**Background**

A regional civil-protection authority mounts its own sensors, pumps and tools on small unmanned carriers and sends them where people should not walk. It is tendering for a bare tracked robot chassis, driven by hand radio, that takes its standard equipment deck. Its own workshops will maintain the machines. About 100 a year are needed. This is a middle-priced product: cost counts in the award, but so do repair and spares.

**Goals**

- Carry 60 kg on the deck on level ground.
- 48 V battery system, to suit the authority's chargers, with 1,300 W of rated drive power.
- At least 5 km/h, and two hours' driving on level ground per charge.
- On firm earth, climb 30° empty and 15° with full load.
- Hold on 20°, fully loaded, without power.
- Drop off a 50 mm step fully loaded without damage.
- Turn round in a passage 1,400 mm wide.
- Stop within 1 m from full speed on the level when the radio fails, power fails or a stop button on the machine is pressed.

**Constraints**

- At most 1,050 mm long and 770 mm wide, to pass an 800 mm doorway.
- Deck no higher than 320 mm; ground clearance at least 70 mm when loaded.
- At most 100 kg without payload, for a four-person lift.
- The deck measures 700 x 470 mm. M6 screws hold it on a 670 x 440 mm rectangle: five evenly spaced across the rear, three along each side between the corners, and one at each front corner.
- The hand transmitter travels inside the machine.
- Dust, mud and damp ground, 0 to 40 °C; no wading.
- Tracks, wheels and drives must be replaceable with hand tools.
- Processes and suppliers are open.

The designer's answer:

**What the slopes and the step demand**

I calculate with 145 kg: 60 kg of payload and 85 kg of chassis, the upper end of my 75 to 85 kg estimate. Rolling resistance is taken as 6% of the load on the ground.

- 30° empty: 85 x 9.81 x (0.50 + 0.05) = 460 N.
- 15° loaded: 145 x 9.81 x (0.259 + 0.058) = 450 N.
- Parked at 20°: 145 x 9.81 x 0.342 = 490 N.

Each track must therefore pull about 230 N continuously.

**Fitting a 470 mm deck between two tracks**

1. **The hull stands between the tracks, as wide as the deck.** Tracks under the deck would give a narrower machine, but two 96 mm tracks leave less than 280 mm of hull. Two 120 mm motors nearly fill that, and the transmitter no longer fits between the drives. Beside the hull, the tracks bring the width to 692 mm.

2. **The hull is folded and welded 3 mm S235.** An aluminium hull would be lighter, but steel is cheaper and any workshop can weld it. Its rim carries thirteen M6 rivet nuts for the deck, round an opening of 640 x 410 mm.

3. **A 12 mm steel doubler on each side carries the running gear.** The 3 mm wall is too thin for the M10 and M12 threads. Two pins place each doubler, and its notches place the spring brackets and tension block.

**Pulling the track**

4. **The track is a bought chain: 52 glass-filled nylon links, 40 mm pitch, on steel pins.** An endless rubber belt runs more quietly, but one cut scraps it. The chain opens at a pin and is repaired link by link.

5. **The sprocket has 14 teeth.** Its pin circle radius is 89.9 mm and one turn moves 560 mm of track. At 190 rpm that is 1.77 m/s, or 6.4 km/h.

6. **Each side has a 650 W brushless motor and a 15:1 worm reducer.** An in-line planetary drive wastes less power, but lies across the hull and blocks the bay. The worm turns the motor lengthwise and leaves room for the transmitter between the reducers.

   - Needed: 230 N x 0.09 m = 21 N m per sprocket.
   - Motor and reducer give 2.1 x 15 x 0.8 = 25 N m, or 280 N per track. The reducer is rated at 31 N m.
   - For ten seconds the motor could give 5 N m, so 60 N m at the sprocket. The driver limits it to 2.6 N m, which gives the reducer's 31 N m.
   - The C45 shaft, taken as a 14.5 mm round under its keyway, would see 100 MPa in torsion even at 60 N m; normalised C45 yields in shear near 175 MPa. Bending and the keyway's notch have yet to be worked in.
   - A UCFL204 flange bearing beside the sprocket takes the track's pull.

7. **Turning on the spot fits the driver's limit.** With 520 mm of track on the ground, 592 mm between track centres and a friction of 0.7, each track needs 0.7 x 1,422 x 520 / (4 x 592) = 220 N, plus 43 N of rolling resistance. With a guessed friction that is too near the rated 280 N, but the limit of 31 N m gives 340 N.

8. **Spring-applied brakes hold the machine, because this worm does not lock.** Two brakes of 2 N m give 2 x 2 x 15 / 0.09 = 670 N at the tracks.

**Taking a 50 mm drop**

9. **Eight road wheels hang on sprung arms.** Rigid axles are cheaper. With 3 mm of give, though, a 50 mm drop means an average of 53/3 = 18 times the weight. The arms' 28 mm of lift brings that to 78/28 = 2.8 times.

10. **A soft spring carries the load and a polyurethane buffer takes the blow.** The 32 N/mm spring is fitted 4 mm short, which gives 86 N at the wheel. Payload sinks the hull by about 5 mm on average. The buffer joins in at about 5° and takes ½ x 3,000 N x 12 mm = 18 J. The spring adds 7.5 J. About 120 kg rests on the springs, so the drop brings 92 J: 11.5 J a wheel, or 23 J if one pair takes half.

11. **Each arm turns on a steel sleeve seated in a groove of the doubler.** At full lift the wheel carries 2.3 kN, 49 mm outside the doubler: 113 N m. The M12 screw's 35 kN keeps the joint closed to about 195 N m.

12. **The wheels are acetal, 100 mm across, grooved for the track's guide horns.** One design serves as road wheel and top roller. Its bearings sit in tolerance rings, which keep their grip when damp and warmth open the plastic.

13. **The front idler sits on a slide.** It moves 10 mm forward to tighten and 20 mm back. When the take-up is used, removing one link needs 20 mm of return, which the slide has. Two M10 screws lock it.

**Power, stopping and cables**

14. **A bought 48 V, 14 Ah pack feeds both motors through a 40 A two-pole breaker.** They draw 2 x 16 = 32 A at rated load.

15. **The stop button has two contacts.** One removes the supply of the motor bridges' gate drivers, the other that of the brakes. A hung controller cannot override either. The button sits 218 mm up: in the middle of the tail it would block a door to the transmitter. Below it, 83 mm of flat tail stay free, and the transmitter is 74 mm high.

16. **A 3 ohm resistor absorbs braking energy when the pack is full.** At 58 V it takes 58²/3 = 1,120 W; its continuous rating is 600 W, so a thermostat stops the machine at 120 °C.

17. **No cable crosses a moving joint.** Motor cables enter through glands on the inner sides, and the radio, brake, stop-button and resistor leads each have their own plug family.

18. **The aerial stands in an acetal cap on the sloping tail.** Inside the steel hull, a metal deck would screen it. The cap is 18 mm thick against knocks, stands 22 mm behind the deck and clear of the tracks, and ends about 15 mm above deck level. A nut holds it from inside, and sealant closes its seat. The receiver's short second aerial stays in the hull.

**Making 100 a year without moulds**

- Tub, end plates: laser-cut, folded, welded, powder coated.
- Doublers, brackets, blocks, pads: laser-cut plate, then drilled, reamed, tapped or milled where needed.
- Swing arms, tension slides: laser-cut plate, milled and tapped.
- Axles, pivot sleeves, spring seats and guides, hubs, shafts, spacers: turned steel, zinc plated.
- Wheels, idlers, aerial cap: turned acetal. Sprockets: turned nylon with milled teeth.
- Springs: coiled spring steel, painted.
- Driver case: aluminium base and steel cover, laser-cut and folded. Its board is four-layer FR4.
- Bought: tracks, motors, reducers, bearings, bushes, buffers, battery, breaker, stop button, resistor and radio.

**Order of assembly and service**

1. Weld and coat the hull; set the rivet nuts; fit the resistor.
2. Fit guides, buffers and arms. Screw each pivot fast with its spring unloaded, lift the arm, then fit its droop collar.
3. Fit wheels, rollers, slides and idlers, then the stop button and aerial cap.
4. Lower each motor and reducer through the opening, slide it under the rear rim and bolt it from below.
5. Fit shafts, flange bearings and sprockets.
6. Close each track with its last pin and tension it.
7. Fit the driver, receiver, battery and breaker; push the aerial up into its cap; connect the battery last.

A track comes off at one pin. With the track off, a wheel comes away with its axle bolt; once the deck and transmitter are out, its cables disconnected and the aerial lead laid aside too, a drive comes out by steps 5 and 4 reversed.

**Check against the brief**

- Payload 60 kg: met by the suspension, which sinks about 5 of its 28 mm; rim and deck to be load-tested.
- 48 V and 1,300 W: met, 2 x 650 W. The pack charges to 13 x 4.2 = 54.6 V through an XT60 plug; whether the authority's chargers suit it has to be asked.
- Speed: met, 6.4 km/h against 5 km/h.
- Two hours: about 2.7 h worked from 85 N of rolling resistance; to be tested.
- Slopes: pull met, 560 N against 460 N. Grip of hard nylon links to be tested.
- Holding on 20°: brakes met, 670 N against 490 N; grip to be tested.
- 50 mm drop: missed, as the acetal wheels could dent. The suspension takes 25 J per wheel station against 23 J, too close on a guessed share, which has to be worked out and tested.
- Turning: met, a circle of about 1,200 mm in a 1,400 mm passage.
- Stopping: ½ x 145 kg x 1.77² / 670 N = 0.34 m, plus the effect of the spinning rotors, brake delay and the receiver's fail-safe delay. Even without the rotors' share, 0.37 s at full speed uses up the rest of the metre, so both delays have to be specified, then tested.
- Length and width: met, 963 of 1,050 mm at full take-up and 692 of 770 mm.
- Deck height: met, 280 mm at the rim, which leaves 40 mm for the deck.
- Clearance: not shown. It is about 75 mm against 70 mm under the reducer's screw heads with a centred payload, as the heavy stern sinks about 11 mm there. This has to be worked out with weighed masses and the rearmost payload, and the rear springs stiffened if it falls short.
- Mass: 75 to 85 kg estimated; to be weighed.
- Deck pattern: met, thirteen M6 nuts on 670 x 440 mm. Hand-tool repair: met by the service steps above.
- Stowed transmitter: met. It would lie loose, so 40 cm² of hook-and-loop tape holds and pads its 0.48 kg, more per kilogram than the battery has.
- Reaching breaker, charging plug and transmitter under a deck without a hatch: missed.
- Dust, damp and temperature: not shown. The stitch-welded seams, the four bend reliefs under the rim and the 0.5 mm gap that the rivet nuts' heads leave under the deck must be sealed and the closed hull's heat worked out, then tested with the deck fitted.
- Cost: not costed; parts and work have to be priced before the bid.

The model below has these weak spots:

- The ten-second peak is about twice the reducer's rating. The brakes hold through the same gears, so the driver limits each motor to 31 / (15 x 0.8) = 2.6 N m when driving, which costs reserve in mud, and to 31 x 0.75 / 15 = 1.55 N m when braking, as the worm is only about 75% efficient backwards and its friction then adds to the gears' load. Fully loaded on 15°, it can then no longer turn on the spot, which takes 39 N m at the outer sprocket. The spring brakes lie outside this limit: a stop can put 2 x 15 / 0.75 = 40 N m on the gears, which has to be cleared with the reducer's maker.
- At full lift the acetal sees nearly 60 MPa on a flat link, close to its yield of 65 MPa, and more at the joints between links. The 50 mm drop could dent the road wheels, so wheels and rollers must be aluminium with bonded polyurethane tyres, which would not hold on acetal; the tyres' thickness has to be worked out, and the change adds weight and rolling resistance.
- The idler is unsprung, so a stone in the track loads it directly. What its axle and slide then carry has to be worked out, and the slide sprung if that is too much.
- Breaker, charging plug and transmitter lie under the deck, which needs a hatch. The authority's standard deck may have none, so the hull's end plates must get sealed doors to all three, whose openings, frames and seals have to be worked out. The deck is also the hull's only weather cover.
- Deck and load can still shade the aerial toward the front; radio range is to be tested with the deck fitted.

I have yet to put two changes, the tyred wheels and the sealed doors, into the model below, and I will not release it without them.

design.py (build123d, millimetres) builds the pieces and their assembly, and ends with product, the parts list, where each made piece names the folder of its shop programs. Its other words: bodies: what moves as one, the first standing still; joins: how the copies of a body hold; joints: a tree, each at 0 in the pose drawn; stops: copies that meet at the end of a range; couples: gears, screws, belts and cables; rolls: how it runs on the floor; springs: their two ends; cables: drawn only; order: each copy with the way it comes from, and how far; show: about six seconds of the product at work; along: threaded on before the wire is fixed; bends: pressed aside as the other moves; carries: the load of its use; yearly: how many are made in a year; spec: the ratings, loads, sizes and flows of such a product; drives: what moves each axis; tools: tool points with their payload. Part 1 of 4:

FILE: design.py
"""Radio-controlled skid-steer chassis: a welded hull between two link tracks, each driven by a brushless brake motor through a worm reducer.
x runs to the motor end, the rear; the left side is -y."""
from math import asin, atan2, cos, degrees, dist, hypot, pi, radians, sin, sqrt, tan

from build123d import *

SIDES = (-1, 1)
SIDE_NAMES = ("left", "right")
LEAD_IN = 0.5
SLIP = 0.02
SPIGOT_PLAY = 0.04
PRESS = 0.04
CLEARANCE = {3: 3.4, 4: 4.5, 5: 5.5, 6: 6.6, 8: 9, 10: 11}
PITCH = {3: 0.5, 4: 0.7, 5: 0.8, 6: 1, 8: 1.25, 10: 1.5, 12: 1.25, 14: 1.5, 20: 1.5}  # M12, M14 and M20 are fine threads
WASHER, THICK_WASHER = (8.4, 16, 1.6), (10.5, 25, 4)  # ISO 7089 M8, DIN 7349 M10

# Hull
SHEET, BEND_R = 3, 3
HULL_W = 470
DECK = 280
BELLY = 90
RIM_L, RIM_W = 700, 30
TAIL_X, TAIL_Z = 415, 240
CHIN_CUT, TAIL_CUT = 40, 27  # the bevels under both ends
RIM_HOLES, RIM_NUT_HEAD = 5, (10, 0.5)
RIM_THREAD, RIM_NUT_D, RIM_NUT_L, RIM_NUT_THREAD_L = 6, 9, 12, 8  # M6 rivet nuts
RELIEF_W, RELIEF_L = 3, 5
SHAFT_HOLE = 26
SKIN = HULL_W / 2
FLOOR = BELLY + SHEET
OPENING_X = RIM_L / 2 - RIM_W
RIM_HOLE_X, RIM_HOLE_Y = (RIM_L - RIM_W) / 2, (HULL_W - RIM_W) / 2
KEEL_FRONT, KEEL_REAR = -RIM_L / 2 + CHIN_CUT, TAIL_X - TAIL_CUT
TOE = SHEET * tan(radians(22.5))
FLOOR_FRONT, FLOOR_REAR = KEEL_FRONT + TOE, KEEL_REAR - TOE
FRONT_PATH = [(KEEL_FRONT - TOE / sqrt(2), BELLY + TOE / sqrt(2)), (-RIM_L / 2, BELLY + CHIN_CUT), (-RIM_L / 2, DECK), (-OPENING_X, DECK)]
REAR_PATH = [(OPENING_X, DECK), (RIM_L / 2, DECK), (TAIL_X, TAIL_Z), (TAIL_X, BELLY + TAIL_CUT), (KEEL_REAR + TOE / sqrt(2), BELLY + TOE / sqrt(2))]
SIDE_RIM_HOLES = [(RIM_HOLE_X * (2 * k / (RIM_HOLES - 1) - 1), side * RIM_HOLE_Y) for side in SIDES for k in range(1, RIM_HOLES - 1)]
REAR_RIM_YS = [RIM_HOLE_Y * (2 * k / (RIM_HOLES - 1) - 1) for k in range(RIM_HOLES)]
FRONT_RIM_YS = [side * RIM_HOLE_Y for side in SIDES]

# Track: heights count outward from the line of the pins
TRACK_Y, LINK_W, LINK_PITCH = 296, 96, 40
KNUCKLES, KNUCKLE_D, KNUCKLE_GAP = 7, 16, 0.6
TREAD_H = 13
RIB_FOOT, RIB_TOP, BLOCK_FOOT, BLOCK_TOP = 11, 7, 14, 12
WEB_HIGH, DIMPLE_D, DIMPLE_DEPTH = 5, 4, 2
PIN_D, PIN_OUT = 6, 4
HORN_W, HORN_H, HORN_FOOT, HORN_TIP = 10, 17, 20, 8
TOOTH_WINDOW_W, TOOTH_WINDOW_H = 8, 8  # one on each side of the horn, bridged by the rib; the wheels run on the land beside them
TOP_LINKS, IDLER_LINKS, FRONT_LINKS, GROUND_LINKS, REAR_LINKS, SPROCKET_LINKS = 20, 4, 5, 13, 4, 6
LINKS = TOP_LINKS + IDLER_LINKS + FRONT_LINKS + GROUND_LINKS + REAR_LINKS + SPROCKET_LINKS

# Sprocket and drive shaft
DRIVE_X, DRIVE_Z = 370, 158
TEETH, DRIVE_ANGLE = 14, 82
PIN_CIRCLE_R = LINK_PITCH / 2 / sin(pi / TEETH)
TOP_RUN = DRIVE_Z + PIN_CIRCLE_R * sin(radians(DRIVE_ANGLE))
SPROCKET_D, SPROCKET_W, SPROCKET_GROOVE_D, SPROCKET_GROOVE_W = 190, 24, 120, 12  # to jump a tooth the track needs 35 of slack; the wheels' lift frees 22
SPROCKET_DISH_D, SPROCKET_DISH = 100, 5.5
TOOTH_RELIEF, TOOTH_RELIEF_H = 1, 4  # both sides of each tooth taper to its tip, and lead horn and windows in
NOTCH_D, SEAT_ANGLE, TOOTH_R = 16.6, 120, 4  # the flanks run straight on from the seat, at a pressure angle of 17 degrees
SPROCKET_WEB = SPROCKET_W - 2 * SPROCKET_DISH
HUB_D, HUB_L, HUB_FLANGE_D, HUB_FLANGE_T, HUB_PCD, HUB_SCREW = 36, 30, 80, 8, 60, 8
HUB_SLEEVE_D, HUB_SLEEVE_PRESS = 13, 0.08
HUB_Y = TRACK_Y - SPROCKET_WEB / 2 - HUB_FLANGE_T
SHAFT_D, SHAFT_END_D, END_SCREW, END_THREAD_L = 20, 18, 6, 15
END_WASHER_D, END_WASHER_T = 28, 4
SHAFT_KEY, MOTOR_KEY = (6, 6, 3.5, 2.8), (5, 5, 3, 2.3)  # DIN 6885: width, height, depth in shaft and in hub
KEY_GRIP = 0.03  # keyseats are P9
SPROCKET_KEY_L, OUTPUT_KEY_L, MOTOR_KEY_L = 25, 50, 20
UCFL_HOLES, UCFL_L, UCFL_W, UCFL_FOOT, UCFL_H = 90, 113, 60, 11, 25.5  # flange bearing UCFL204
UCFL_RING_D, UCFL_RING_L, UCFL_OVERALL, UCFL_SET_SCREW, UCFL_SET_Z = 29.6, 31, 33.3, 6, 27

# Wheels
WHEEL_D, IDLER_D, WHEEL_W, IDLER_W, WHEEL_EDGE = 100, 110, 38, 44, 1
GROOVE_W, GROOVE_DEPTH, DISH_RIM = 14, 19, 9
# A tolerance ring's waves are drawn free, and its seat squeezes them. Damp (0.2%) and 25 K of warmth open an acetal seat by 0.17 in a wheel and 0.22 in an idler
RING_WAVE, RING_SQUEEZE, RING_GRIP, RING_W, RING_GAP = 1.2, 0.4, 0.025, 10, 3
B6001, B6005, B6006, B6202, B6203, B6204 = (12, 28, 8), (25, 47, 12), (30, 55, 13), (15, 35, 11), (17, 40, 12), (20, 47, 14)  # ISO 15
BEARING_SPAN = WHEEL_W
STACK_IN, STACK_OUT = TRACK_Y - BEARING_SPAN / 2, TRACK_Y + BEARING_SPAN / 2
WHEEL_SLEEVE_D, IDLER_SLEEVE_D, SLEEVE_PLAY = 21, 26, 0.25
AXLE_THREAD, AXLE_AF, IDLER_THREAD, IDLER_AF = 12, 22, 14, 27
HEAD_H, HEAD_LAND, THREAD_RELIEF, THREAD_SPARE = 8, 1, 2.5, 0.5
ROAD_Z = TREAD_H + KNUCKLE_D / 2 + WHEEL_D / 2
ROAD_REAR, ROAD_PITCH = 237, 163
ROAD_XS = [ROAD_REAR - k * ROAD_PITCH for k in range(4)]
ROLLER_XS, ROLLER_Z = (155, -170), TOP_RUN - KNUCKLE_D / 2 - WHEEL_D / 2
IDLER_X, IDLER_Z = -404.3, TOP_RUN - KNUCKLE_D / 2 - IDLER_D / 2

# Side doubler and suspension
DOUBLER_T, DOUBLER_THREAD, RAIL_LOW, RAIL_HIGH, DOUBLER_R = 12, 10, 177, 206, 6
DOUBLER_FRONT, SLIDE_PAD_REAR, SLIDE_PAD_LOW = -346, -250, 157
FINGER_W, FINGER_LOW, FINGER_R = 52, BELLY, 18
LOCATING_PIN_D, LOCATING_PIN_L, LOCATING_PINS, NOTCH_PLAY = 8, 14, [(62, 192), (305, 192)], 0.2
DRIVE_PAD_W, DRIVE_PAD_H, DRIVE_PAD_R = 68, 124, 28
MOUNT_Y = SKIN + DOUBLER_T
ARM_PLATE, ARM_T, ARM_REACH, ARM_DROP, ARM_LIFT = 20, 19, 83, 39, 18
PIVOT_BOSS_R, AXLE_BOSS_R, EAR_W, EAR_H = 23, 15, 12, 40
PIVOT_XS, PIVOT_Z = [x + ARM_REACH for x in ROAD_XS], ROAD_Z + ARM_DROP
PIVOT_D, PIVOT_PLAY, PIVOT_FLOAT, PIVOT_BORE, PIVOT_HEAD_D, PIVOT_HEAD_T = 30, 0.06, 0.4, 13, 40, 3.6
PIVOT_SCREW, PIVOT_PITCH, PIVOT_SCREW_L, COUNTERSINK_D = 12, 1.75, 40, 26.9  # ISO 10642 M12, class 10.9, tightened to 35 kN
PIVOT_TIP_HOLE = 13.5  # in the wall: the screw runs through the whole doubler, and its tip stays free
# The sleeve stands on a ring in a milled groove of the doubler. That joint opens at 190 N m; a wheel at full lift puts 115 on it
FOOT_BORE, FOOT_SEAT, FOOT_RELIEF = 21, 3, 0.5
BUSH_D, BUSH_BORE, BUSH_L, BUSH_FLANGE_D, BUSH_FLANGE_T = 34, 30.08, 11, 42, 2  # pressed in, its bore closes to 30.03, and runs with 0.08 of play on the plated sleeve
ARM_Y = MOUNT_Y + BUSH_FLANGE_T
PIVOT_L = ARM_T + 2 * BUSH_FLANGE_T + PIVOT_FLOAT
DROOP_COLLAR_D, DROOP_COLLAR_BORE, DROOP_COLLAR_L, DROOP_UP, DROOP_SCREW_L = 18, 10.2, 14, 34, 25
SPRING_LEVER, SPRING_Y, SEAT_DROP, SEAT_FLAT = 56, ARM_Y + ARM_T / 2, 17, 44
SPRING_D, SPRING_WIRE, SPRING_COILS, SPRING_FREE = 34, 4.5, 5, 75  # 32 N/mm: 88 N a wheel at rest, the empty chassis' share; the payload lifts the wheels by 5 of their 28
SPIGOT_D, SPIGOT_L, SPRING_CORE_D = 24.4, 5, 22
SEAT_T, SEAT_STEM_D, SEAT_STEM_L, SEAT_HOLE_L, SEAT_H = 3, 8, 10, 13, 13
BRACKET_T, BRACKET_L, BRACKET_W, BRACKET_NOTCH = 10, 34, 40, 3
# The buffer takes 3 kN and 18 J over its stroke, and the spring 8 J more, at 2.3 kN on the wheel. Off a step of 50, the laden chassis brings 12 J a wheel, and 22 if one pair takes half of it
BUFFER_D, BUFFER_BORE, BUFFER_L, BUFFER_STROKE = 20, 8.5, 40, 12
GUIDE_ROD_D, GUIDE_TIP_D = 8.8, 3
BRACKET_Z = RAIL_LOW + BRACKET_NOTCH - BRACKET_T
GUIDE_L = BRACKET_Z - PIVOT_Z - (SEAT_H - SEAT_DROP + SPRING_LEVER * sin(radians(ARM_LIFT))) / cos(radians(ARM_LIFT))  # down to the seat's top at full lift
GUIDE_H = GUIDE_L + BUFFER_STROKE - BUFFER_L
SPRING_FOOT, SPRING_TOP = PIVOT_Z - SEAT_DROP + SEAT_T, BRACKET_Z - SEAT_T
SPRING_L = SPRING_TOP - SPRING_FOOT

# Tensioner: its screw lies under the slide, on the line of the track's pull
SLIDE_T, SLIDE_H, SLIDE_REAR, LUG_L, LUG_H = 15, 40, -264, 20, 24
GUIDE_PIN_X, GUIDE_PIN_D, GUIDE_PIN_L, SLOT_W = -333, 10, 24, 10.1
CLAMP_XS, CLAMP_SCREW, CLAMP_L = (-316, -286), DOUBLER_THREAD, 30
TAKE_UP, SLACKEN = 10, 20
TENSION_SCREW, TENSION_L, TENSION_Z, TENSION_Y = 8, 100, 149, MOUNT_Y + SLIDE_T / 2
BLOCK_W, BLOCK_H, BLOCK_Z = 30, 24, 162

# Worm reducer, a bought size 40: sizes count from the output axis, the worm lies along x above it
GEAR_Y = 142
CENTRES, RATIO, WORM_PCD, MESH_GAP = 40, 15, 20, 0.2
CASE_FRONT, CASE_REAR, CASE_TOP, CASE_BASE, CASE_W, WAIST_W = -85, 41, 74, -60, 80, 68
WAIST_LOW, WAIST_HIGH, BASE_FRONT, CASE_CUT, CHIN_Z = -44, 58, -58, 25, 6
CASE_WALL, SUMP_W = 5, 36
BASE_SCREW, BASE_THREAD_L, BASE_HOLES = 8, 14, [(x, y) for x in (-46, 4) for y in (-28, 28)]
CASE_ROOF, LEDGE_Z, FOOT_L, FOOT_W = 65, 69, 30, 18
FOOT_HOLE_D, FOOT_HOLE_AT, FOOT_HOLE_L, FOOT_POCKET, FOOT_POCKET_AT = 6.5, 19, 10, (6, 10, 5), 8
BAND_D, BAND_L, CASE_RIB_T, CASE_RIB_Y, CASE_RIB_Z = 62, 17, 3, 16, 72
FILLER_X, FILLER_THREAD, FILLER_BOSS_D, FILLER_Z, FILLER_AF = -48, 8, 17, 68, 11
WHEEL_BORE, WORM_PASSAGE_D, COVER_D, COVER_T, COVER_PCD, COVER_SCREW, COVER_SCREW_L = 66, 34, 82, 6, 74, 4, 16
WHEEL_FACE, WHEEL_RIM_D, WHEEL_SEAT_D, OUTPUT_SPAN, OUTPUT_L = 20, 64, 36, 28, 84
OUTPUT_SEAL, INPUT_SEAL, SEAL_LIP, SEAL_GRIP, CAP_T = (28, 42, 7), (24, 35, 7), 3, 1.2, 7  # ISO 6194 lip seals, on tracks a step under the bearing seats
COVER_SPIGOT_L = (WAIST_W - OUTPUT_SPAN) / 2
THRUST_X, TAIL_BEARING_X, THREAD_HALF, WORM_NOSE, WORM_SHOULDER_D, WORM_SHOULDER_L, WORM_SHANK_D, WORM_BORE_L = -76, 24, 18, -106, 31, 5, 15, 31
THRUST_BALL_D = 6.35
FLANGE_W, FLANGE_T, FLANGE_R, NECK_D, NECK_L = 120, 14, 10, 68, 13
FLANGE_SPIGOT_L, FLANGE_MOUTH_D, FLANGE_LIP = THRUST_X - CASE_FRONT, 39, (2, 5)
PAD_T, PAD_L, PAD_W = DRIVE_Z + CASE_BASE - FLOOR, 70, 84
PAD_X = (BASE_HOLES[0][0] + BASE_HOLES[-1][0]) / 2
MOTOR_X, MOTOR_Z = DRIVE_X + CASE_FRONT - NECK_L - FLANGE_T, DRIVE_Z + CENTRES

# Motor: sizes count back from its flange
MOTOR_W, MOTOR_SHIELD, MOTOR_FRAME_END, MOTOR_COVER_END, MOTOR_L, MOTOR_BOSS_D = 116, 12, 95, 108, 115, 84
MOTOR_PCD, MOTOR_SCREW, MOTOR_SCREW_L, MOTOR_PILOT_D, MOTOR_PILOT_H, MOTOR_RECESS = 140, 8, 30, 95, 3, 4
MOTOR_SHAFT_D, MOTOR_SHAFT_L, MOTOR_KEY_AT = 14, 30, 17
MOTOR_NOTCH_R, MOTOR_GROOVES, MOTOR_GROOVE_W, MOTOR_GLAND_AT, MOTOR_GLAND = 16, (-33, -26, -19, 19, 26, 33), 3.5, 82, 20
STATOR_D, STATOR_BORE, STATOR_FROM, STATOR_L, STATOR_SLOTS, END_TURNS, AIR_GAP = 100, 56, 22, 42, 12, 7, 0.6
MOTOR_BEARINGS, ROTOR_D, MAGNET_OVERHANG, HALL_AT = (13, 110), 22, 5, 74
BRAKE_D, BRAKE_MAGNET_T, BRAKE_PLATE_T, BRAKE_DISC_D, BRAKE_BORE, BRAKE_FLATS, BRAKE_GAP = 71, 9, 2.5, 56, 30, 19, 0.1
PLATE_L, PLATE_W = 78, 30
GLAND_AF, GLAND_THREAD_L, GLAND_H, GLAND_BORE, GLAND_SEAL_D, GLAND_SEAL_L, GLAND_LIP = 22, 8, 25, 12.5, 16, 9, 2
MOTOR_CABLE_D, BRAKE_LEAD_D, GLAND_WEB = 8, 2.5, 1
GLAND_HOLES = ((BRAKE_LEAD_D + GLAND_WEB) / 2, MOTOR_CABLE_D), (-(MOTOR_CABLE_D + GLAND_WEB) / 2, BRAKE_LEAD_D)  # place and diameter

# Driver: sizes count from the middle of its underside
DRIVER_AT = (50, 6)
BASE_T, BASE_L, BASE_W, BASE_EAR_W, BASE_EAR_L, DRIVER_SCREW = 2, 188, 85, 112, 14, 3
DRIVER_HOLES = [(x, y) for x in (-50, 50) for y in (-87, 87)]
TAB_YS, TAB_L, TAB_H, TAB_HOLE_Z, CLINCH_HOLE = (-56, 56), 18, 19, 13, 4.2
LID_T, LID_W, LID_L, LID_H, SKIRT_LOW, END_SKIRT_LOW = 1, 95, 150, 42, 3, 12
BOARD_W, BOARD_L, BOARD_T, BOARD_Z, BOARD_R, BOARD_HOLE = 84, 180, 1.6, 8, 2, 3.2
BOARD_HOLES = [(x, y) for x in (-37, 37) for y in (-68, 0, 68)]
POWER_AT, POWER_PITCH, POWER_SIZE, POWER_DRILL = (2, 83), 9.5, (47.5, 12.5, 21.5), 2
HALL_TERMINAL_AT, HALL_PITCH, HALL_SIZE, HALL_DRILL = (-32, 82), 3.5, (18, 7.5, 9), 1.2
POLES = 5
# Each lead has its own family of socket, so that no plug fits another's place: size, the plug's length before it, pitch, rows and drill
SOCKET_X, SOCKET_POLES, SOCKET_BACK, LATCH = 36, 4, 2, (6, 4, 2)
RADIO_SOCKET, RADIO_Y = ((12, 12.5, 6), 4, 2.5, 1, 1), -11.5  # JST XH
BRAKE_SOCKET, BRAKE_YS = ((12, 9.7, 7.4), 10, 3, 2, 1), (-23.5, 23.5)  # Micro-Fit 3.0
STOP_SOCKET, STOP_Y = ((13, 9.6, 10), 12, 4.2, 2, 1.4), 11.5  # Mini-Fit Jr
DUMP_SOCKET, DUMP_Y = ((15, 13.5, 14.8), 14, 5.7, 2, 1.8), -36  # Mega-Fit
WINDOWS = [(0, 86, 21), (DUMP_Y, 17, 26)]  # middle, length and top
HEAT_PAD_SIZE, HEAT_PAD_Y = (60, 30, 7), 56  # the board squeezes it by a seventh

# Supply and radio
BATTERY_AT, BATTERY_SIZE, TAPE_T, WRAP_T, WRAP_R = (-249, 52), (105, 220, 95), 2, 2, 4
TAPE_SIZE = (95, 205)
PACK_COVER_T, PACK_COVER_SKIRT, PACK_LAP = 1, 24, (42, 22)
PACK_LEAD_XS, PACK_LEAD_Z, CHARGE_PLUG_AT = (-28, 0, 28), 77.5, (-194, 184)
CELL_D, CELL_L, CELL_PITCH, CELL_GRID, CELLS = 18, 65, 19, (5, 11), 52  # 18650 cells
BATTERY_TOP = FLOOR + TAPE_T + BATTERY_SIZE[2] + PACK_COVER_T
BREAKER_AT, BREAKER_TURN = (-245, 83), -58
BREAKER_L, BREAKER_W, BREAKER_SHOULDER, BREAKER_NOSE, BREAKER_H, BREAKER_BACK = 80, 36, 50, 45, 68, 2.5
BREAKER_ENTRY_Z, LEVER_AT, LEVER_THROW = 24, (6, 66), 60
DIN_W, DIN_CROWN, DIN_H, DIN_T = 35, 27, 7.5, 1  # top-hat rail EN 60715
RAIL_STOP_W, RAIL_STOP_H, RAIL_PLAY, SEAM_W = 16, 13, 0.2, 0.6
RECEIVER_AT, RECEIVER_TURN, RECEIVER_SIZE = (65, 14), -17, (33, 47, 15)
RADIO_AT, RADIO_TURN, RADIO_W, RADIO_H, STICK_X, STICK_Y = (279, 1), 1, 156, 46, 58, 51
STICK_D, STICK_IN = 4, 8
HANDLE_D, HANDLE_Y, HANDLE_Z, HANDLE_OUT, HANDLE_IN = 5, 44, 12, 56, 10
RADIO_L = 122
RADIO_TAPE_SIZE, RADIO_TAPE_X = (40, 100), 50
STOP_Z, STOP_HOLE, STOP_CUTOUT, STOP_STROKE = 218, 16, 16.3, 3  # high on the tail, to leave room for a door below
AERIAL_Y, AERIAL_BORE, AERIAL_STEM, AERIAL_FOOT, AERIAL_CAP_D, AERIAL_CAP_H, AERIAL_ROOF = 90, 3, 12, (24, 4), 18, 38, 4  # its stem fits the stop button's hole and nut
RESISTOR_SIZE, RESISTOR_AT, RESISTOR_FOOT, RESISTOR_HOLES, RESISTOR_SCREW = (400, 80, 20), (-100, 145), (20, 2), 380, 5  # on the left wall, under the rim
LOCK_NUT_M5, LOCK_NUT_M8 = (5, 8, 4.7, 1.5), (8, 13, 6.8, 2.4)  # ISO 7040

ON_BASE = (Align.CENTER, Align.CENTER, Align.MIN)
HANGING = (Align.CENTER, Align.CENTER, Align.MAX)


def polar(r, angle, centre=(0, 0)):
    return centre[0] + r * cos(radians(angle)), centre[1] + r * sin(radians(angle))


def bolt_circle(pcd, count=4):
    return [polar(pcd / 2, 45 + 360 * k / count) for k in range(count)]


def outline(*corners, plane=Plane.XY):
    """A polygon; a corner's third number is its radius."""
    with BuildSketch(plane) as sketch:
        with BuildLine():
            Polyline([corner[:2] for corner in corners], close=True)
        make_face()
        for x, y, *radius in corners:
            if radius:
                fillet(sketch.vertices().sort_by_distance((x, y, 0))[0], radius[0])
    return sketch.sketch


def half_section(*corners):
    """The half section of a round piece from (diameter, z); a corner's third number is its chamfer."""
    plain = [Vector(corner[0] / 2, corner[1]) for corner in corners]
    points = []
    for k, (here, corner) in enumerate(zip(plain, corners)):
        neighbours = (plain[k - 1], plain[(k + 1) % len(plain)])
        points += [here + (other - here).normalized() * corner[2] for other in neighbours] if corner[2:] else [here]
    return outline(*[(p.X, p.Y) for p in points], plane=Plane.XZ)


def folded(path, thickness, radius, plane):
    """The section of a bent sheet whose outside follows path clockwise."""
    with BuildSketch(plane) as sketch:
        with BuildLine():
            FilletPolyline(path, radius=radius + thickness)
            offset(amount=thickness, side=Side.RIGHT)
        make_face()
    return sketch.sketch


def keyway(bore, key):
    """The slot of a key in a hub, toward +x."""
    reach = bore / 2 + key[3]
    return outline((0, -key[0] / 2), (reach, -key[0] / 2), (reach, key[0] / 2), (0, key[0] / 2))


def keyseat(shaft, key, length, z, way=1, grip=KEY_GRIP):
    """The floor of a key's pocket in a shaft, toward +x or -x."""
    with BuildSketch(Plane((way * (shaft / 2 - key[2]), 0, z), x_dir=(0, 0, 1), z_dir=(way, 0, 0))) as sketch:
        SlotOverall(length, key[0] - grip)
    return sketch.sketch


def core(thread):
    return thread - PITCH[thread]


def tapped(thread, depth):
    """A blind tapped hole, down from z = 0, drilled three pitches deeper."""
    drilled = depth + 3 * PITCH[thread]
    return half_section((0, 0), (thread, 0), (thread, -depth), (core(thread), -depth), (core(thread), -drilled), (0, -drilled - core(thread) / 2 * tan(radians(20))))


def thread_hole(thread, depth):
    with BuildPart() as hole:
        revolve(tapped(thread, depth), Axis.Z)
    return hole.part


# ---- Hull: its three sheets are drawn where they stand

def tub_wall():
    """The flat of a side wall between its two bends, with the ears that carry the end plates."""
    tangent = SHEET + BEND_R
    with BuildSketch() as wall:
        Polygon((KEEL_REAR, BELLY), *REAR_PATH[-2:0:-1], *FRONT_PATH[-2:0:-1], (KEEL_FRONT, BELLY), align=None)
        offset(amount=-SHEET, kind=Kind.INTERSECTION)
        fillet(wall.vertices().filter_by_position(Axis.Y, FLOOR + 1, DECK), BEND_R)
        with Locations((0, BELLY)):
            Rectangle(2 * TAIL_X, 2 * tangent, mode=Mode.SUBTRACT)
        with Locations((0, DECK)):
            Rectangle(2 * OPENING_X, 2 * tangent, mode=Mode.SUBTRACT)
        with Locations([(way * (OPENING_X + RELIEF_W / 2), DECK - SHEET) for way in SIDES]):
            SlotOverall(2 * RELIEF_L + RELIEF_W, RELIEF_W, rotation=90, mode=Mode.SUBTRACT)
        with Locations((DRIVE_X, DRIVE_Z)):
            Circle(SHAFT_HOLE / 2, mode=Mode.SUBTRACT)
        with Locations(LOCATING_PINS):
            Circle((LOCATING_PIN_D + NOTCH_PLAY) / 2, mode=Mode.SUBTRACT)
        with Locations(PIVOT_HOLES):
            Circle(PIVOT_TIP_HOLE / 2, mode=Mode.SUBTRACT)
    return wall.sketch


FLOOR_BOLT_HOLES = [(DRIVE_X + x, side * GEAR_Y + y) for side in SIDES for x, y in BASE_HOLES]
FLOOR_DRIVER_HOLES = [(DRIVER_AT[0] + x, DRIVER_AT[1] + y) for x, y in DRIVER_HOLES]
WALL_RESISTOR_HOLES = [(RESISTOR_AT[0] + way * RESISTOR_HOLES / 2, RESISTOR_AT[1]) for way in SIDES]
PIVOT_HOLES = [(x, PIVOT_Z) for x in PIVOT_XS]


def make_tub():
    middle = (BELLY + DECK) / 2
    with BuildPart() as tub:
        extrude(folded([(SKIN, middle), (SKIN, BELLY), (-SKIN, BELLY), (-SKIN, middle)], SHEET, BEND_R, Plane.YZ.offset(FLOOR_FRONT)), FLOOR_REAR - FLOOR_FRONT, dir=(1, 0, 0))
        extrude(folded([(-SKIN, middle), (-SKIN, DECK), (RIM_W - SKIN, DECK)], SHEET, BEND_R, Plane.YZ), OPENING_X, both=True)
        extrude(Plane.XZ.offset(SKIN) * tub_wall(), SHEET, dir=(0, 1, 0))
        mirror(about=Plane.XZ)
        with Locations(Plane.XZ), Locations((DRIVE_X, DRIVE_Z)):
            Hole(SHAFT_HOLE / 2)
        with Locations(Plane.XZ), Locations(LOCATING_PINS):
            Hole((LOCATING_PIN_D + NOTCH_PLAY) / 2)
        with Locations(Plane.XZ), Locations(PIVOT_HOLES):
            Hole(PIVOT_TIP_HOLE / 2)
        with Locations(Plane.XZ.offset(SKIN)), Locations(WALL_RESISTOR_HOLES):
            Hole(CLEARANCE[RESISTOR_SCREW] / 2, 2 * SHEET)
        with Locations(FLOOR_BOLT_HOLES):
            Hole(CLEARANCE[BASE_SCREW] / 2, FLOOR + 1)
        with Locations(FLOOR_DRIVER_HOLES):
            Hole(DRIVER_SCREW / 2, FLOOR + 1)
        with Locations([(x, y, DECK) for x, y in SIDE_RIM_HOLES]):
            Hole(RIM_NUT_D / 2, 2 * SHEET)
    return tub.part


def make_front_plate():
    with BuildPart() as plate:
        extrude(folded(FRONT_PATH, SHEET, BEND_R, Plane.XZ), SKIN, both=True)
        with Locations([(-RIM_HOLE_X, y, DECK) for y in FRONT_RIM_YS]):
            Hole(RIM_NUT_D / 2, 2 * SHEET)
    return plate.part


AERIAL = Location(Plane(((RIM_L / 2 + TAIL_X) / 2, AERIAL_Y, (DECK + TAIL_Z) / 2), x_dir=(0, 1, 0), z_dir=(DECK - TAIL_Z, 0, TAIL_X - RIM_L / 2)))  # square to the sloping tail


def make_rear_plate():
    with BuildPart() as plate:
        extrude(folded(REAR_PATH, SHEET, BEND_R, Plane.XZ), SKIN, both=True)
        with Locations([(RIM_HOLE_X, y, DECK) for y in REAR_RIM_YS]):
            Hole(RIM_NUT_D / 2, 2 * SHEET)
        with Locations(Plane.YZ.offset(TAIL_X)), Locations((0, STOP_Z)):
            Hole(STOP_CUTOUT / 2, 2 * SHEET)
        with Locations(AERIAL):
            Hole(STOP_CUTOUT / 2)
    return plate.part


DROOP_HOLES = [(x - (EAR_W + DROOP_COLLAR_D) / 2, z + DROOP_UP) for x, z in PIVOT_HOLES]
DOUBLER_SCREW_HOLES = DROOP_HOLES + [(x, ROLLER_Z) for x in ROLLER_XS] + [(x, IDLER_Z) for x in CLAMP_XS] + [(DRIVE_X, DRIVE_Z + way * UCFL_HOLES / 2) for way in SIDES]
GUIDE_PIN_HOLE = (GUIDE_PIN_X, IDLER_Z)


def doubler_plate():
    """A rail with a finger down to each pivot, a pad for the slide and one for the flange bearing; notches place the brackets and the tension block."""
    pad_front, pad_rear, pad_top = DRIVE_X - DRIVE_PAD_W / 2, DRIVE_X + DRIVE_PAD_W / 2, DRIVE_Z + DRIVE_PAD_H / 2
    r, half = DOUBLER_R - 1, FINGER_W / 2
    fingers = [corner for x in PIVOT_XS[::-1] for corner in ((x - half, RAIL_LOW, r), (x - half, FINGER_LOW, FINGER_R), (x + half, FINGER_LOW, FINGER_R), (x + half, RAIL_LOW, r))]
    with BuildPart() as plate:
        extrude(outline((DOUBLER_FRONT, BLOCK_Z), (DOUBLER_FRONT + DOUBLER_T, BLOCK_Z), (DOUBLER_FRONT + DOUBLER_T, SLIDE_PAD_LOW), (SLIDE_PAD_REAR, SLIDE_PAD_LOW, r), (SLIDE_PAD_REAR, RAIL_LOW, r),
                        *fingers[:-2], (pad_rear, FINGER_LOW, DRIVE_PAD_R), (pad_rear, pad_top, DRIVE_PAD_R),
                        (pad_front, pad_top, DOUBLER_R), (pad_front, RAIL_HIGH, DOUBLER_R), (DOUBLER_FRONT, RAIL_HIGH, r)), DOUBLER_T, dir=(0, 0, 1))
        with Locations([(x - SPRING_LEVER, RAIL_LOW) for x in PIVOT_XS]):
            Box(BRACKET_L + NOTCH_PLAY, 2 * BRACKET_NOTCH, DOUBLER_T, align=ON_BASE, mode=Mode.SUBTRACT)
        with Locations((DRIVE_X, DRIVE_Z)):
            Hole(SHAFT_HOLE / 2)
        with Locations(PIVOT_HOLES):
            Hole(PIVOT_SCREW / 2)
        with Locations(DOUBLER_SCREW_HOLES):
            Hole(DOUBLER_THREAD / 2)
        with Locations(GUIDE_PIN_HOLE):
            Hole(GUIDE_PIN_D / 2)
        with Locations(LOCATING_PINS):
            Hole(LOCATING_PIN_D / 2)
    return plate.part


def seated_doubler(side):
    """The grooves for the pivot sleeves lie in the face that looks outward, and leave each thread its full length."""
    with BuildPart() as doubler:
        add(doubler_plate())
        with BuildSketch(Plane.XY.offset(DOUBLER_T * (side < 0))):
            with Locations(PIVOT_HOLES):
                Circle(PIVOT_D / 2)
                Circle(FOOT_BORE / 2 - FOOT_RELIEF, mode=Mode.SUBTRACT)
        extrude(amount=side * FOOT_SEAT, mode=Mode.SUBTRACT)
    return doubler.part


def make_side_doubler():
    return seated_doubler(SIDES[0])


def make_right_side_doubler():
    return seated_doubler(SIDES[1])


def make_spring_bracket():
    with BuildPart() as bracket:
        extrude(outline((-BRACKET_L / 2, 0), (BRACKET_L / 2, 0), (BRACKET_L / 2, BRACKET_W, 12), (-BRACKET_L / 2, BRACKET_W, 12)), BRACKET_T, dir=(0, 0, 1))
        with Locations((0, SPRING_Y - SKIN)):
            Hole(SEAT_STEM_D / 2)
    return bracket.part


BLOCK_HOLE = (TENSION_Y - SKIN, TENSION_Z - BLOCK_Z)


def make_tension_block():
    with BuildPart() as block:
        extrude(outline((0, 0), (0, -BLOCK_H), (BLOCK_W, -BLOCK_H, 6), (BLOCK_W, 0, 2)), DOUBLER_T, dir=(0, 0, 1))
        with Locations(BLOCK_HOLE):
            Hole(CLEARANCE[TENSION_SCREW] / 2)
    return block.part


def make_gearbox_pad():
    with BuildPart() as pad:
        with BuildSketch():
            RectangleRounded(PAD_L, PAD_W, 5)
        extrude(amount=PAD_T)
        with Locations([(x - PAD_X, y) for x, y in BASE_HOLES]):
            Hole(CLEARANCE[BASE_SCREW] / 2)
    return pad.part


def make_aerial_cap():
    """Closed at its top; the aerial's tip stands in its bore. The tail's outer face is z = 0."""
    foot_d, foot_t = AERIAL_FOOT
    bore_end = AERIAL_CAP_H - AERIAL_ROOF
    with BuildPart() as cap:
        revolve(half_section((AERIAL_BORE, -AERIAL_STEM), (STOP_HOLE, -AERIAL_STEM, 1), (STOP_HOLE, 0), (foot_d, 0), (foot_d, foot_t, 1), (AERIAL_CAP_D, foot_t),
                             (AERIAL_CAP_D, AERIAL_CAP_H, 3), (0, AERIAL_CAP_H), (0, bore_end), (AERIAL_BORE, bore_end)), Axis.Z)
    return cap.part


# ---- Running gear

def make_swing_arm():
    """Drawn about its pivot; the ear above it rests on the droop collar."""
    axle = (-ARM_REACH, -ARM_DROP)
    slope = degrees(atan2(ARM_DROP, ARM_REACH))
    seat_front, seat_rear = -SPRING_LEVER - SEAT_FLAT / 2, -SPRING_LEVER + SEAT_FLAT / 2
    back = polar(PIVOT_BOSS_R, 90 + degrees(atan2(SEAT_DROP, -seat_rear) + asin(PIVOT_BOSS_R / hypot(seat_rear, SEAT_DROP))))
    belly = polar(PIVOT_BOSS_R, slope - 90 + degrees(asin((PIVOT_BOSS_R - AXLE_BOSS_R) / (hypot(*axle) + AXLE_BOSS_R))))
    with BuildPart() as arm:
        with BuildSketch() as flat:
            Circle(PIVOT_BOSS_R)
            add(outline(belly, back, (seat_rear, -SEAT_DROP, 6), (seat_front, -SEAT_DROP, 5),
                        polar(AXLE_BOSS_R * sqrt(2), slope + 135, axle) + (AXLE_BOSS_R - 3,), polar(AXLE_BOSS_R * sqrt(2), slope + 225, axle) + (AXLE_BOSS_R,)))
            RectangleRounded(EAR_W, EAR_H, 3, align=(Align.CENTER, Align.MIN))
            fillet(flat.vertices().filter_by_position(Axis.Y, PIVOT_BOSS_R - 3, PIVOT_BOSS_R), 5)
        extrude(amount=ARM_T)
        Hole(BUSH_D / 2)
        with Locations(axle):
            Hole(AXLE_THREAD / 2)
        with Locations(Plane.ZX.offset(-SEAT_DROP)), Locations((ARM_T / 2, -SPRING_LEVER)):
            Hole(SEAT_STEM_D / 2, SEAT_HOLE_L)
    return arm.part


def spring_post(length):
    """A stem, a flange for the spring's end, a spigot that centres it and a core that clears its coils."""
    stem, spigot_end = SEAT_STEM_D - SPIGOT_PLAY, SEAT_T + SPIGOT_L
    return half_section((0, -SEAT_STEM_L), (stem, -SEAT_STEM_L, LEAD_IN), (stem, 0), (SPRING_D, 0), (SPRING_D, SEAT_T), (SPIGOT_D, SEAT_T), (SPIGOT_D, spigot_end),
                        (SPRING_CORE_D, spigot_end + SEAT_T), (SPRING_CORE_D, length, LEAD_IN), (0, length))


def make_spring_seat():
    with BuildPart() as seat:
        revolve(spring_post(SEAT_H), Axis.Z)
    return seat.part


def make_spring_guide():
    """The buffer grips its rod. The rod's cone lies on the tilted seat once the buffer's stroke is used up, and so keeps it from being crushed."""
    tip, shoulder = [GUIDE_L - d / 2 * tan(radians(ARM_LIFT)) for d in (GUIDE_TIP_D, GUIDE_ROD_D)]
    with BuildPart() as guide:
        revolve(spring_post(GUIDE_H), Axis.Z)
        revolve(half_section((0, GUIDE_H), (GUIDE_ROD_D, GUIDE_H), (GUIDE_ROD_D, shoulder), (GUIDE_TIP_D, tip), (0, tip)), Axis.Z)
    return guide.part


def make_spring():
    with BuildPart() as spring:
        Cylinder(SPRING_D / 2, SPRING_L, align=ON_BASE)
        Hole(SPRING_D / 2 - SPRING_WIRE)
    return spring.part


def shoulder_bolt(shank_d, shank_l, thread, thread_l, flats):
    """A hexagon bolt with a fitted shank; its head bears on z = 0 with a round land."""
    land, neck, tip = flats - 1, thread - 1.6 * PITCH[thread], -shank_l - thread_l
    with BuildPart() as bolt:
        with BuildSketch(Plane.XY.offset(HEAD_LAND)):
            RegularPolygon(flats / 2, 6, major_radius=False)
        extrude(amount=HEAD_H)
        revolve(half_section((0, 0), (flats + 6, 0), (flats + 6, HEAD_LAND + HEAD_H - 2), (flats - 1, HEAD_LAND + HEAD_H), (0, HEAD_LAND + HEAD_H)), Axis.Z, mode=Mode.INTERSECT)
        revolve(half_section((0, tip), (thread, tip, 1), (thread, -shank_l - THREAD_RELIEF), (neck, -shank_l - THREAD_RELIEF), (neck, -shank_l),
                             (shank_d, -shank_l, 0.3), (shank_d, 0), (land, 0), (land, HEAD_LAND), (0, HEAD_LAND)), Axis.Z)
    return bolt.part


def axle_sizes(bearing, face, thread, engaged, flats):
    """The thread's relief lies in the collar, so that full thread fills the plate whose face is at y = face."""
    outside = THREAD_RELIEF + THREAD_SPARE
    return bearing[0] - SLIP, STACK_OUT - face - outside, thread, outside + engaged, flats


WHEEL_AXLE = axle_sizes(B6202, ARM_Y + ARM_T, AXLE_THREAD, 1.5 * AXLE_THREAD, AXLE_AF)
ROLLER_AXLE = axle_sizes(B6202, MOUNT_Y, DOUBLER_THREAD, DOUBLER_T - 1, AXLE_AF)
IDLER_AXLE = axle_sizes(B6204, MOUNT_Y + SLIDE_T, IDLER_THREAD, SLIDE_T, IDLER_AF)


def make_pivot_sleeve():
    """Its screw clamps its foot in the doubler, whose face is z = 0; the arm floats under its head."""
    stem, top = PIVOT_D - PIVOT_PLAY, PIVOT_L + PIVOT_HEAD_T
    with BuildPart() as pivot:
        revolve(half_section((PIVOT_BORE, FOOT_RELIEF), (FOOT_BORE, FOOT_RELIEF), (FOOT_BORE, -FOOT_SEAT), (stem, -FOOT_SEAT, LEAD_IN), (stem, PIVOT_L), (PIVOT_HEAD_D, PIVOT_L),
                             (PIVOT_HEAD_D, top, LEAD_IN), (COUNTERSINK_D, top), (PIVOT_BORE, top - (COUNTERSINK_D - PIVOT_BORE) / 2)), Axis.Z)
    return pivot.part


def make_wheel_axle():
    return shoulder_bolt(*WHEEL_AXLE)


def make_roller_axle():
    return shoulder_bolt(*ROLLER_AXLE)


def make_idler_axle():
    return shoulder_bolt(*IDLER_AXLE)


def sleeve(bore, outside, length):
    with BuildPart() as tube:
        Cylinder(outside / 2, length, align=ON_BASE)
        Hole(bore / 2)
        chamfer(tube.edges().filter_by(GeomType.CIRCLE).group_by(Axis.Z)[-1], 0.3)
    return tube.part


def make_wheel_spacer():
    return sleeve(B6202[0] + SLEEVE_PLAY, WHEEL_SLEEVE_D, BEARING_SPAN - 2 * B6202[2])


def make_wheel_collar():
    return sleeve(B6202[0] + SLEEVE_PLAY, WHEEL_SLEEVE_D, STACK_IN - ARM_Y - ARM_T)


def make_roller_collar():
    return sleeve(B6202[0] + SLEEVE_PLAY, WHEEL_SLEEVE_D, STACK_IN - MOUNT_Y)


def make_idler_spacer():
    return sleeve(B6204[0] + SLEEVE_PLAY, IDLER_SLEEVE_D, BEARING_SPAN - 2 * B6204[2])


def make_idler_collar():
    return sleeve(B6204[0] + SLEEVE_PLAY, IDLER_SLEEVE_D, STACK_IN - MOUNT_Y - SLIDE_T)


def make_droop_collar():
    return sleeve(DROOP_COLLAR_BORE, DROOP_COLLAR_D, DROOP_COLLAR_L)


def make_end_washer():
    return sleeve(CLEARANCE[END_SCREW], END_WASHER_D, END_WASHER_T)


def make_sprocket_sleeve():
    """It takes the screw's clamping force off the nylon."""
    return sleeve(WASHER[0], HUB_SLEEVE_D + HUB_SLEEVE_PRESS, SPROCKET_WEB)


def grooved_wheel(diameter, width, bearing):
    """With a bearing seat in each face and a groove for the track's horns; what is wider than its bearings is dished."""
    seat, dish, root = bearing[1] + 2 * RING_WAVE - RING_SQUEEZE, diameter - 2 * DISH_RIM, diameter - 2 * GROOVE_DEPTH
    face, web, shoulder = width / 2, BEARING_SPAN / 2, BEARING_SPAN / 2 - bearing[2]
    dished = [(dish, face), (dish - 2 * (face - web), web)] if face > web else []
    with BuildPart() as wheel:
        revolve(half_section((root, 0), (root, GROOVE_W / 2), (diameter, GROOVE_W / 2), (diameter, face, WHEEL_EDGE), *dished,
                             (seat, web, LEAD_IN), (seat, shoulder), (bearing[1] - 6, shoulder), (bearing[1] - 6, 0)), Axis.Z)
        mirror(about=Plane.XY)
    return wheel.part


def make_wheel():
    return grooved_wheel(WHEEL_D, WHEEL_W, B6202)


def make_idler():
    return grooved_wheel(IDLER_D, IDLER_W, B6204)


LUG_HOLE = (SLIDE_REAR - IDLER_X, TENSION_Z - IDLER_Z, SLIDE_T / 2)


def slide_slot():
    """It ends 20 ahead of the guide pin and 10 behind the rear clamp screw, which is the slide's travel each way."""
    front, rear = GUIDE_PIN_X - SLACKEN - IDLER_X, CLAMP_XS[1] + TAKE_UP - IDLER_X
    with BuildSketch() as slot:
        with Locations(((front + rear) / 2, 0)):
            SlotOverall(rear - front + GUIDE_PIN_D, SLOT_W)
    return slot.sketch


def make_tension_slide():
    """Drawn about the idler's axle."""
    rear, half = SLIDE_REAR - IDLER_X, SLIDE_H / 2
    with BuildPart() as slide:
        extrude(outline((-half, -half, half - 2), (rear - LUG_L, -half, 4), (rear - LUG_L, -half - LUG_H, 3), (rear, -half - LUG_H, 3), (rear, half, 5), (-half, half, half - 2)), SLIDE_T, dir=(0, 0, 1))
        extrude(slide_slot(), SLIDE_T, mode=Mode.SUBTRACT)
        Hole(IDLER_THREAD / 2)
        with Locations(Plane.YZ.offset(rear)), Locations(LUG_HOLE[1:]):
            Hole(TENSION_SCREW / 2, LUG_L + 1)
    return slide.part


def sprocket_teeth():
    """The rim with a notch for each barrel of the track; one notch lies on +x."""
    half = SEAT_ANGLE / 2
    seat_end = polar(NOTCH_D / 2, 180 - half, (PIN_CIRCLE_R, 0))
    flank_end = polar(NOTCH_D, 90 - half, seat_end)
    with BuildSketch() as notch:
        with BuildLine():
            ThreePointArc(seat_end, (PIN_CIRCLE_R - NOTCH_D / 2, 0), (seat_end[0], -seat_end[1]))
            Polyline(seat_end, flank_end, (flank_end[0], -flank_end[1]), (seat_end[0], -seat_end[1]))
        make_face()
    with BuildSketch() as teeth:
        Circle(SPROCKET_D / 2)
        with PolarLocations(0, TEETH):
            add(notch.sketch, mode=Mode.SUBTRACT)
        fillet([v for v in teeth.vertices() if Vector(v).length > SPROCKET_D / 2 - 0.1], TOOTH_R)
    return teeth.sketch


def sprocket_blank():
    face, web, flank, full = SPROCKET_W / 2, SPROCKET_W / 2 - SPROCKET_DISH, SPROCKET_GROOVE_W / 2, SPROCKET_D - 2 * TOOTH_RELIEF_H
    with BuildPart() as blank:
        revolve(half_section((SPROCKET_GROOVE_D, 0), (SPROCKET_GROOVE_D, flank), (full, flank), (SPROCKET_D, flank + TOOTH_RELIEF), (SPROCKET_D, face - TOOTH_RELIEF), (full, face),
                             (SPROCKET_DISH_D, face, 1), (SPROCKET_DISH_D, web), (HUB_D, web, LEAD_IN), (HUB_D, 0)), Axis.Z)
        mirror(about=Plane.XY)
    return blank.part


def make_sprocket():
    with BuildPart() as sprocket:
        extrude(sprocket_teeth(), SPROCKET_W, both=True)
        add(sprocket_blank(), mode=Mode.INTERSECT)
        with Locations(bolt_circle(HUB_PCD)):
            Hole(HUB_SLEEVE_D / 2)
    return sprocket.part


def make_sprocket_hub():
    pilot = HUB_D - 0.1
    with BuildPart() as hub:
        revolve(half_section((SHAFT_END_D, 0, 0.3), (HUB_FLANGE_D, 0, 1), (HUB_FLANGE_D, HUB_FLANGE_T, LEAD_IN), (pilot, HUB_FLANGE_T), (pilot, HUB_L, 1), (SHAFT_END_D, HUB_L, 0.3)), Axis.Z)
        extrude(keyway(SHAFT_END_D, SHAFT_KEY), HUB_L, dir=(0, 0, 1), mode=Mode.SUBTRACT)
        with Locations(bolt_circle(HUB_PCD)):
            Hole(HUB_SCREW / 2)
    return hub.part


SHAFT_Y = GEAR_Y - OUTPUT_L / 2 + 0.5
SHAFT_L = HUB_Y + HUB_L - 0.5 - SHAFT_Y
SHAFT_SHOULDERS = (GEAR_Y + OUTPUT_L / 2 - SHAFT_Y, HUB_Y - SHAFT_Y)
SHAFT_KEYS = ((OUTPUT_KEY_L, GEAR_Y - SHAFT_Y), (SPROCKET_KEY_L, HUB_Y + HUB_L / 2 - 0.5 - SHAFT_Y))


def make_drive_shaft():
    end, journal = SHAFT_END_D - SLIP, SHAFT_D - SLIP
    inner, outer = SHAFT_SHOULDERS
    with BuildPart() as shaft:
        revolve(half_section((0, 0), (end, 0, LEAD_IN), (end, inner), (journal, inner), (journal, outer), (end, outer), (end, SHAFT_L, LEAD_IN), (0, SHAFT_L)), Axis.Z)
        for length, z in SHAFT_KEYS:
            extrude(keyseat(SHAFT_END_D, SHAFT_KEY, length, z), SHAFT_KEY[1], mode=Mode.SUBTRACT)
        with Locations(Pos(0, 0, SHAFT_L), Rot(180, 0, 0)):
            add(thread_hole(END_SCREW, END_THREAD_L), mode=Mode.SUBTRACT)
    return shaft.part


# ---- Driver

LID_INSIDE = LID_W / 2 - LID_T


def pole_offsets(pitch, poles=POLES):
    return [pitch * (k - (poles - 1) / 2) for k in range(poles)]


def socket_pins(socket):
    *_, pitch, rows, _ = socket
    return [(x, y) for x in pole_offsets(pitch, rows) for y in pole_offsets(pitch, SOCKET_POLES // rows)]


SOCKETS = [(RADIO_SOCKET, RADIO_Y), (STOP_SOCKET, STOP_Y), (DUMP_SOCKET, DUMP_Y), *[(BRAKE_SOCKET, y) for y in BRAKE_YS]]


def driver_base_flat():
    with BuildSketch() as flat:
        Rectangle(BASE_W, BASE_L)
        with Locations([(0, way * (BASE_L - BASE_EAR_L) / 2) for way in SIDES]):
            RectangleRounded(BASE_EAR_W, BASE_EAR_L, 3)
        with Locations(DRIVER_HOLES):
            Circle(CLEARANCE[DRIVER_SCREW] / 2, mode=Mode.SUBTRACT)
        with Locations(BOARD_HOLES):
            Circle(CLINCH_HOLE / 2, mode=Mode.SUBTRACT)
    return flat.sketch


def make_driver_base():
    with BuildPart() as base:
        for y in TAB_YS:
            extrude(folded([(LID_INSIDE, TAB_H), (LID_INSIDE, 0), (-LID_INSIDE, 0), (-LID_INSIDE, TAB_H)], BASE_T, BASE_T, Plane.XZ.offset(y)), TAB_L / 2, both=True)
        extrude(driver_base_flat(), BASE_T)
        with Locations(Plane.YZ), Locations([(y, TAB_HOLE_Z) for y in TAB_YS]):
            Hole(CLINCH_HOLE / 2)
    return base.part


def make_driver_cover():
    """Four skirts folded down from its top; the corners stay open."""
    half_w, half_l, corner = LID_W / 2, LID_L / 2, 2 * LID_T
    with BuildPart() as cover:
        extrude(folded([(-half_w, SKIRT_LOW), (-half_w, LID_H), (half_w, LID_H), (half_w, SKIRT_LOW)], LID_T, LID_T, Plane.XZ), half_l - corner, both=True)
        extrude(folded([(-half_l, END_SKIRT_LOW), (-half_l, LID_H), (half_l, LID_H), (half_l, END_SKIRT_LOW)], LID_T, LID_T, Plane.YZ), half_w - corner, both=True)
        for middle, length, top in WINDOWS:
            with Locations((half_w, middle, 0)):
                Box(4 * LID_T, length, top, align=ON_BASE, mode=Mode.SUBTRACT)
        with Locations(Plane.YZ), Locations([(y, TAB_HOLE_Z) for y in TAB_YS]):
            Hole(CLEARANCE[3] / 2)
    return cover.part


def make_driver_board():
    with BuildPart() as board:
        with BuildSketch():
            RectangleRounded(BOARD_W, BOARD_L, BOARD_R)
        extrude(amount=BOARD_T)
        with Locations(BOARD_HOLES):
            Hole(BOARD_HOLE / 2)
        for (x, y), pitch, drill in ((POWER_AT, POWER_PITCH, POWER_DRILL), (HALL_TERMINAL_AT, HALL_PITCH, HALL_DRILL)):
            with Locations([(x + dx, way * y) for way in SIDES for dx in pole_offsets(pitch)]):
                Hole(drill / 2)
        for socket, y in SOCKETS:
            with Locations((SOCKET_X, y)), Locations(socket_pins(socket)):
                Hole(socket[-1] / 2)
    return board.part

# ---- Bought: the track

def track_pins():
    """Where the pins lie (x, z): from the top of the sprocket forward to the idler, down, back along the ground and up round the sprocket."""
    def run(start, end, links):
        return [(start[0] + (end[0] - start[0]) * k / links, start[1] + (end[1] - start[1]) * k / links) for k in range(1, links + 1)]

    wrapped = [polar(PIN_CIRCLE_R, DRIVE_ANGLE - 360 * k / TEETH, (DRIVE_X, DRIVE_Z)) for k in range(SPROCKET_LINKS, -1, -1)]
    heel = (wrapped[0][0] - sqrt((REAR_LINKS * LINK_PITCH) ** 2 - (wrapped[0][1] - TREAD_H) ** 2), TREAD_H)
    toe = (heel[0] - GROUND_LINKS * LINK_PITCH, TREAD_H)
    pins = run(wrapped[-1], polar(TOP_LINKS * LINK_PITCH, 180, wrapped[-1]), TOP_LINKS)
    for _ in range(IDLER_LINKS):
        x, z = pins[-1]
        heading = atan2(IDLER_Z - z, IDLER_X - x) - asin((IDLER_D + KNUCKLE_D) / 2 / dist((x, z), (IDLER_X, IDLER_Z)))
        pins.append(polar(LINK_PITCH, degrees(heading), (x, z)))
    return pins + run(pins[-1], toe, FRONT_LINKS) + run(toe, heel, GROUND_LINKS) + run(heel, wrapped[0], REAR_LINKS) + wrapped[1:]


def track_link():
    """From its own pin at x = 0, which its four blocks carry, to the next; y points to the tread. The sprocket's teeth pass through two windows and drive the barrels."""
    r, middle, lane = KNUCKLE_D / 2, LINK_PITCH / 2, LINK_W / KNUCKLES
    near, far = r + 1, LINK_PITCH - r - 1
    lanes = [(Plane.XY.offset(across), LINK_PITCH * (k % 2)) for k, across in enumerate(pole_offsets(lane, KNUCKLES))]
    with BuildPart() as link:
        extrude(outline((near, -r), (far, -r), (far, WEB_HIGH), (middle + RIB_FOOT / 2, WEB_HIGH), (middle + RIB_TOP / 2, TREAD_H),
                        (middle - RIB_TOP / 2, TREAD_H), (middle - RIB_FOOT / 2, WEB_HIGH), (near, WEB_HIGH)), LINK_W / 2, both=True)
        for plane, pin in lanes:
            extrude(outline((pin, -r), (middle, -r), (middle, WEB_HIGH), (pin, WEB_HIGH), plane=plane), (lane - KNUCKLE_GAP) / 2, both=True)
        with Locations([(middle, 0, way * (HORN_W + TOOTH_WINDOW_W) / 2) for way in SIDES]):
            Box(LINK_PITCH, 2 * TOOTH_WINDOW_H, TOOTH_WINDOW_W, mode=Mode.SUBTRACT)
        for plane, pin in lanes:
            with BuildSketch(plane):
                with Locations((pin, 0)):
                    Circle(r)
                if not pin:
                    Polygon((-BLOCK_FOOT / 2, 0), (BLOCK_FOOT / 2, 0), (BLOCK_TOP / 2, TREAD_H), (-BLOCK_TOP / 2, TREAD_H), align=None)
                    Circle(TREAD_H, mode=Mode.INTERSECT)
            extrude(amount=(lane - KNUCKLE_GAP) / 2, both=True)
        with Locations([plane.location * Location((0, TREAD_H, 0), (-90, 0, 0)) for plane, pin in lanes if not pin]):
            Hole(DIMPLE_D / 2, DIMPLE_DEPTH)
        extrude(outline((middle - HORN_FOOT / 2, -r), (middle - HORN_TIP / 2, -r - HORN_H), (middle + HORN_TIP / 2, -r - HORN_H), (middle + HORN_FOOT / 2, -r)), HORN_W / 2, both=True)
        with Locations((0, 0, -PIN_OUT / 2 - 1)):
            Cylinder(PIN_D / 2, LINK_W + PIN_OUT - 2)
    return link.part


def make_track():
    pins, link = track_pins(), track_link()
    with BuildPart() as track:
        with Locations([Plane((x, 0, z), x_dir=(u - x, 0, w - z), z_dir=(0, -1, 0)) for (x, z), (u, w) in zip(pins, pins[-1:] + pins)]):
            add(link, clean=False)
    return track.part


# ---- Bought: the worm reducer; its teeth, oil and inner fasteners are not drawn

THRUST_SHOULDER = THRUST_X + B6005[2]
WORM_AXIS = Plane((0, 0, CENTRES), x_dir=(0, 0, 1), z_dir=(1, 0, 0))
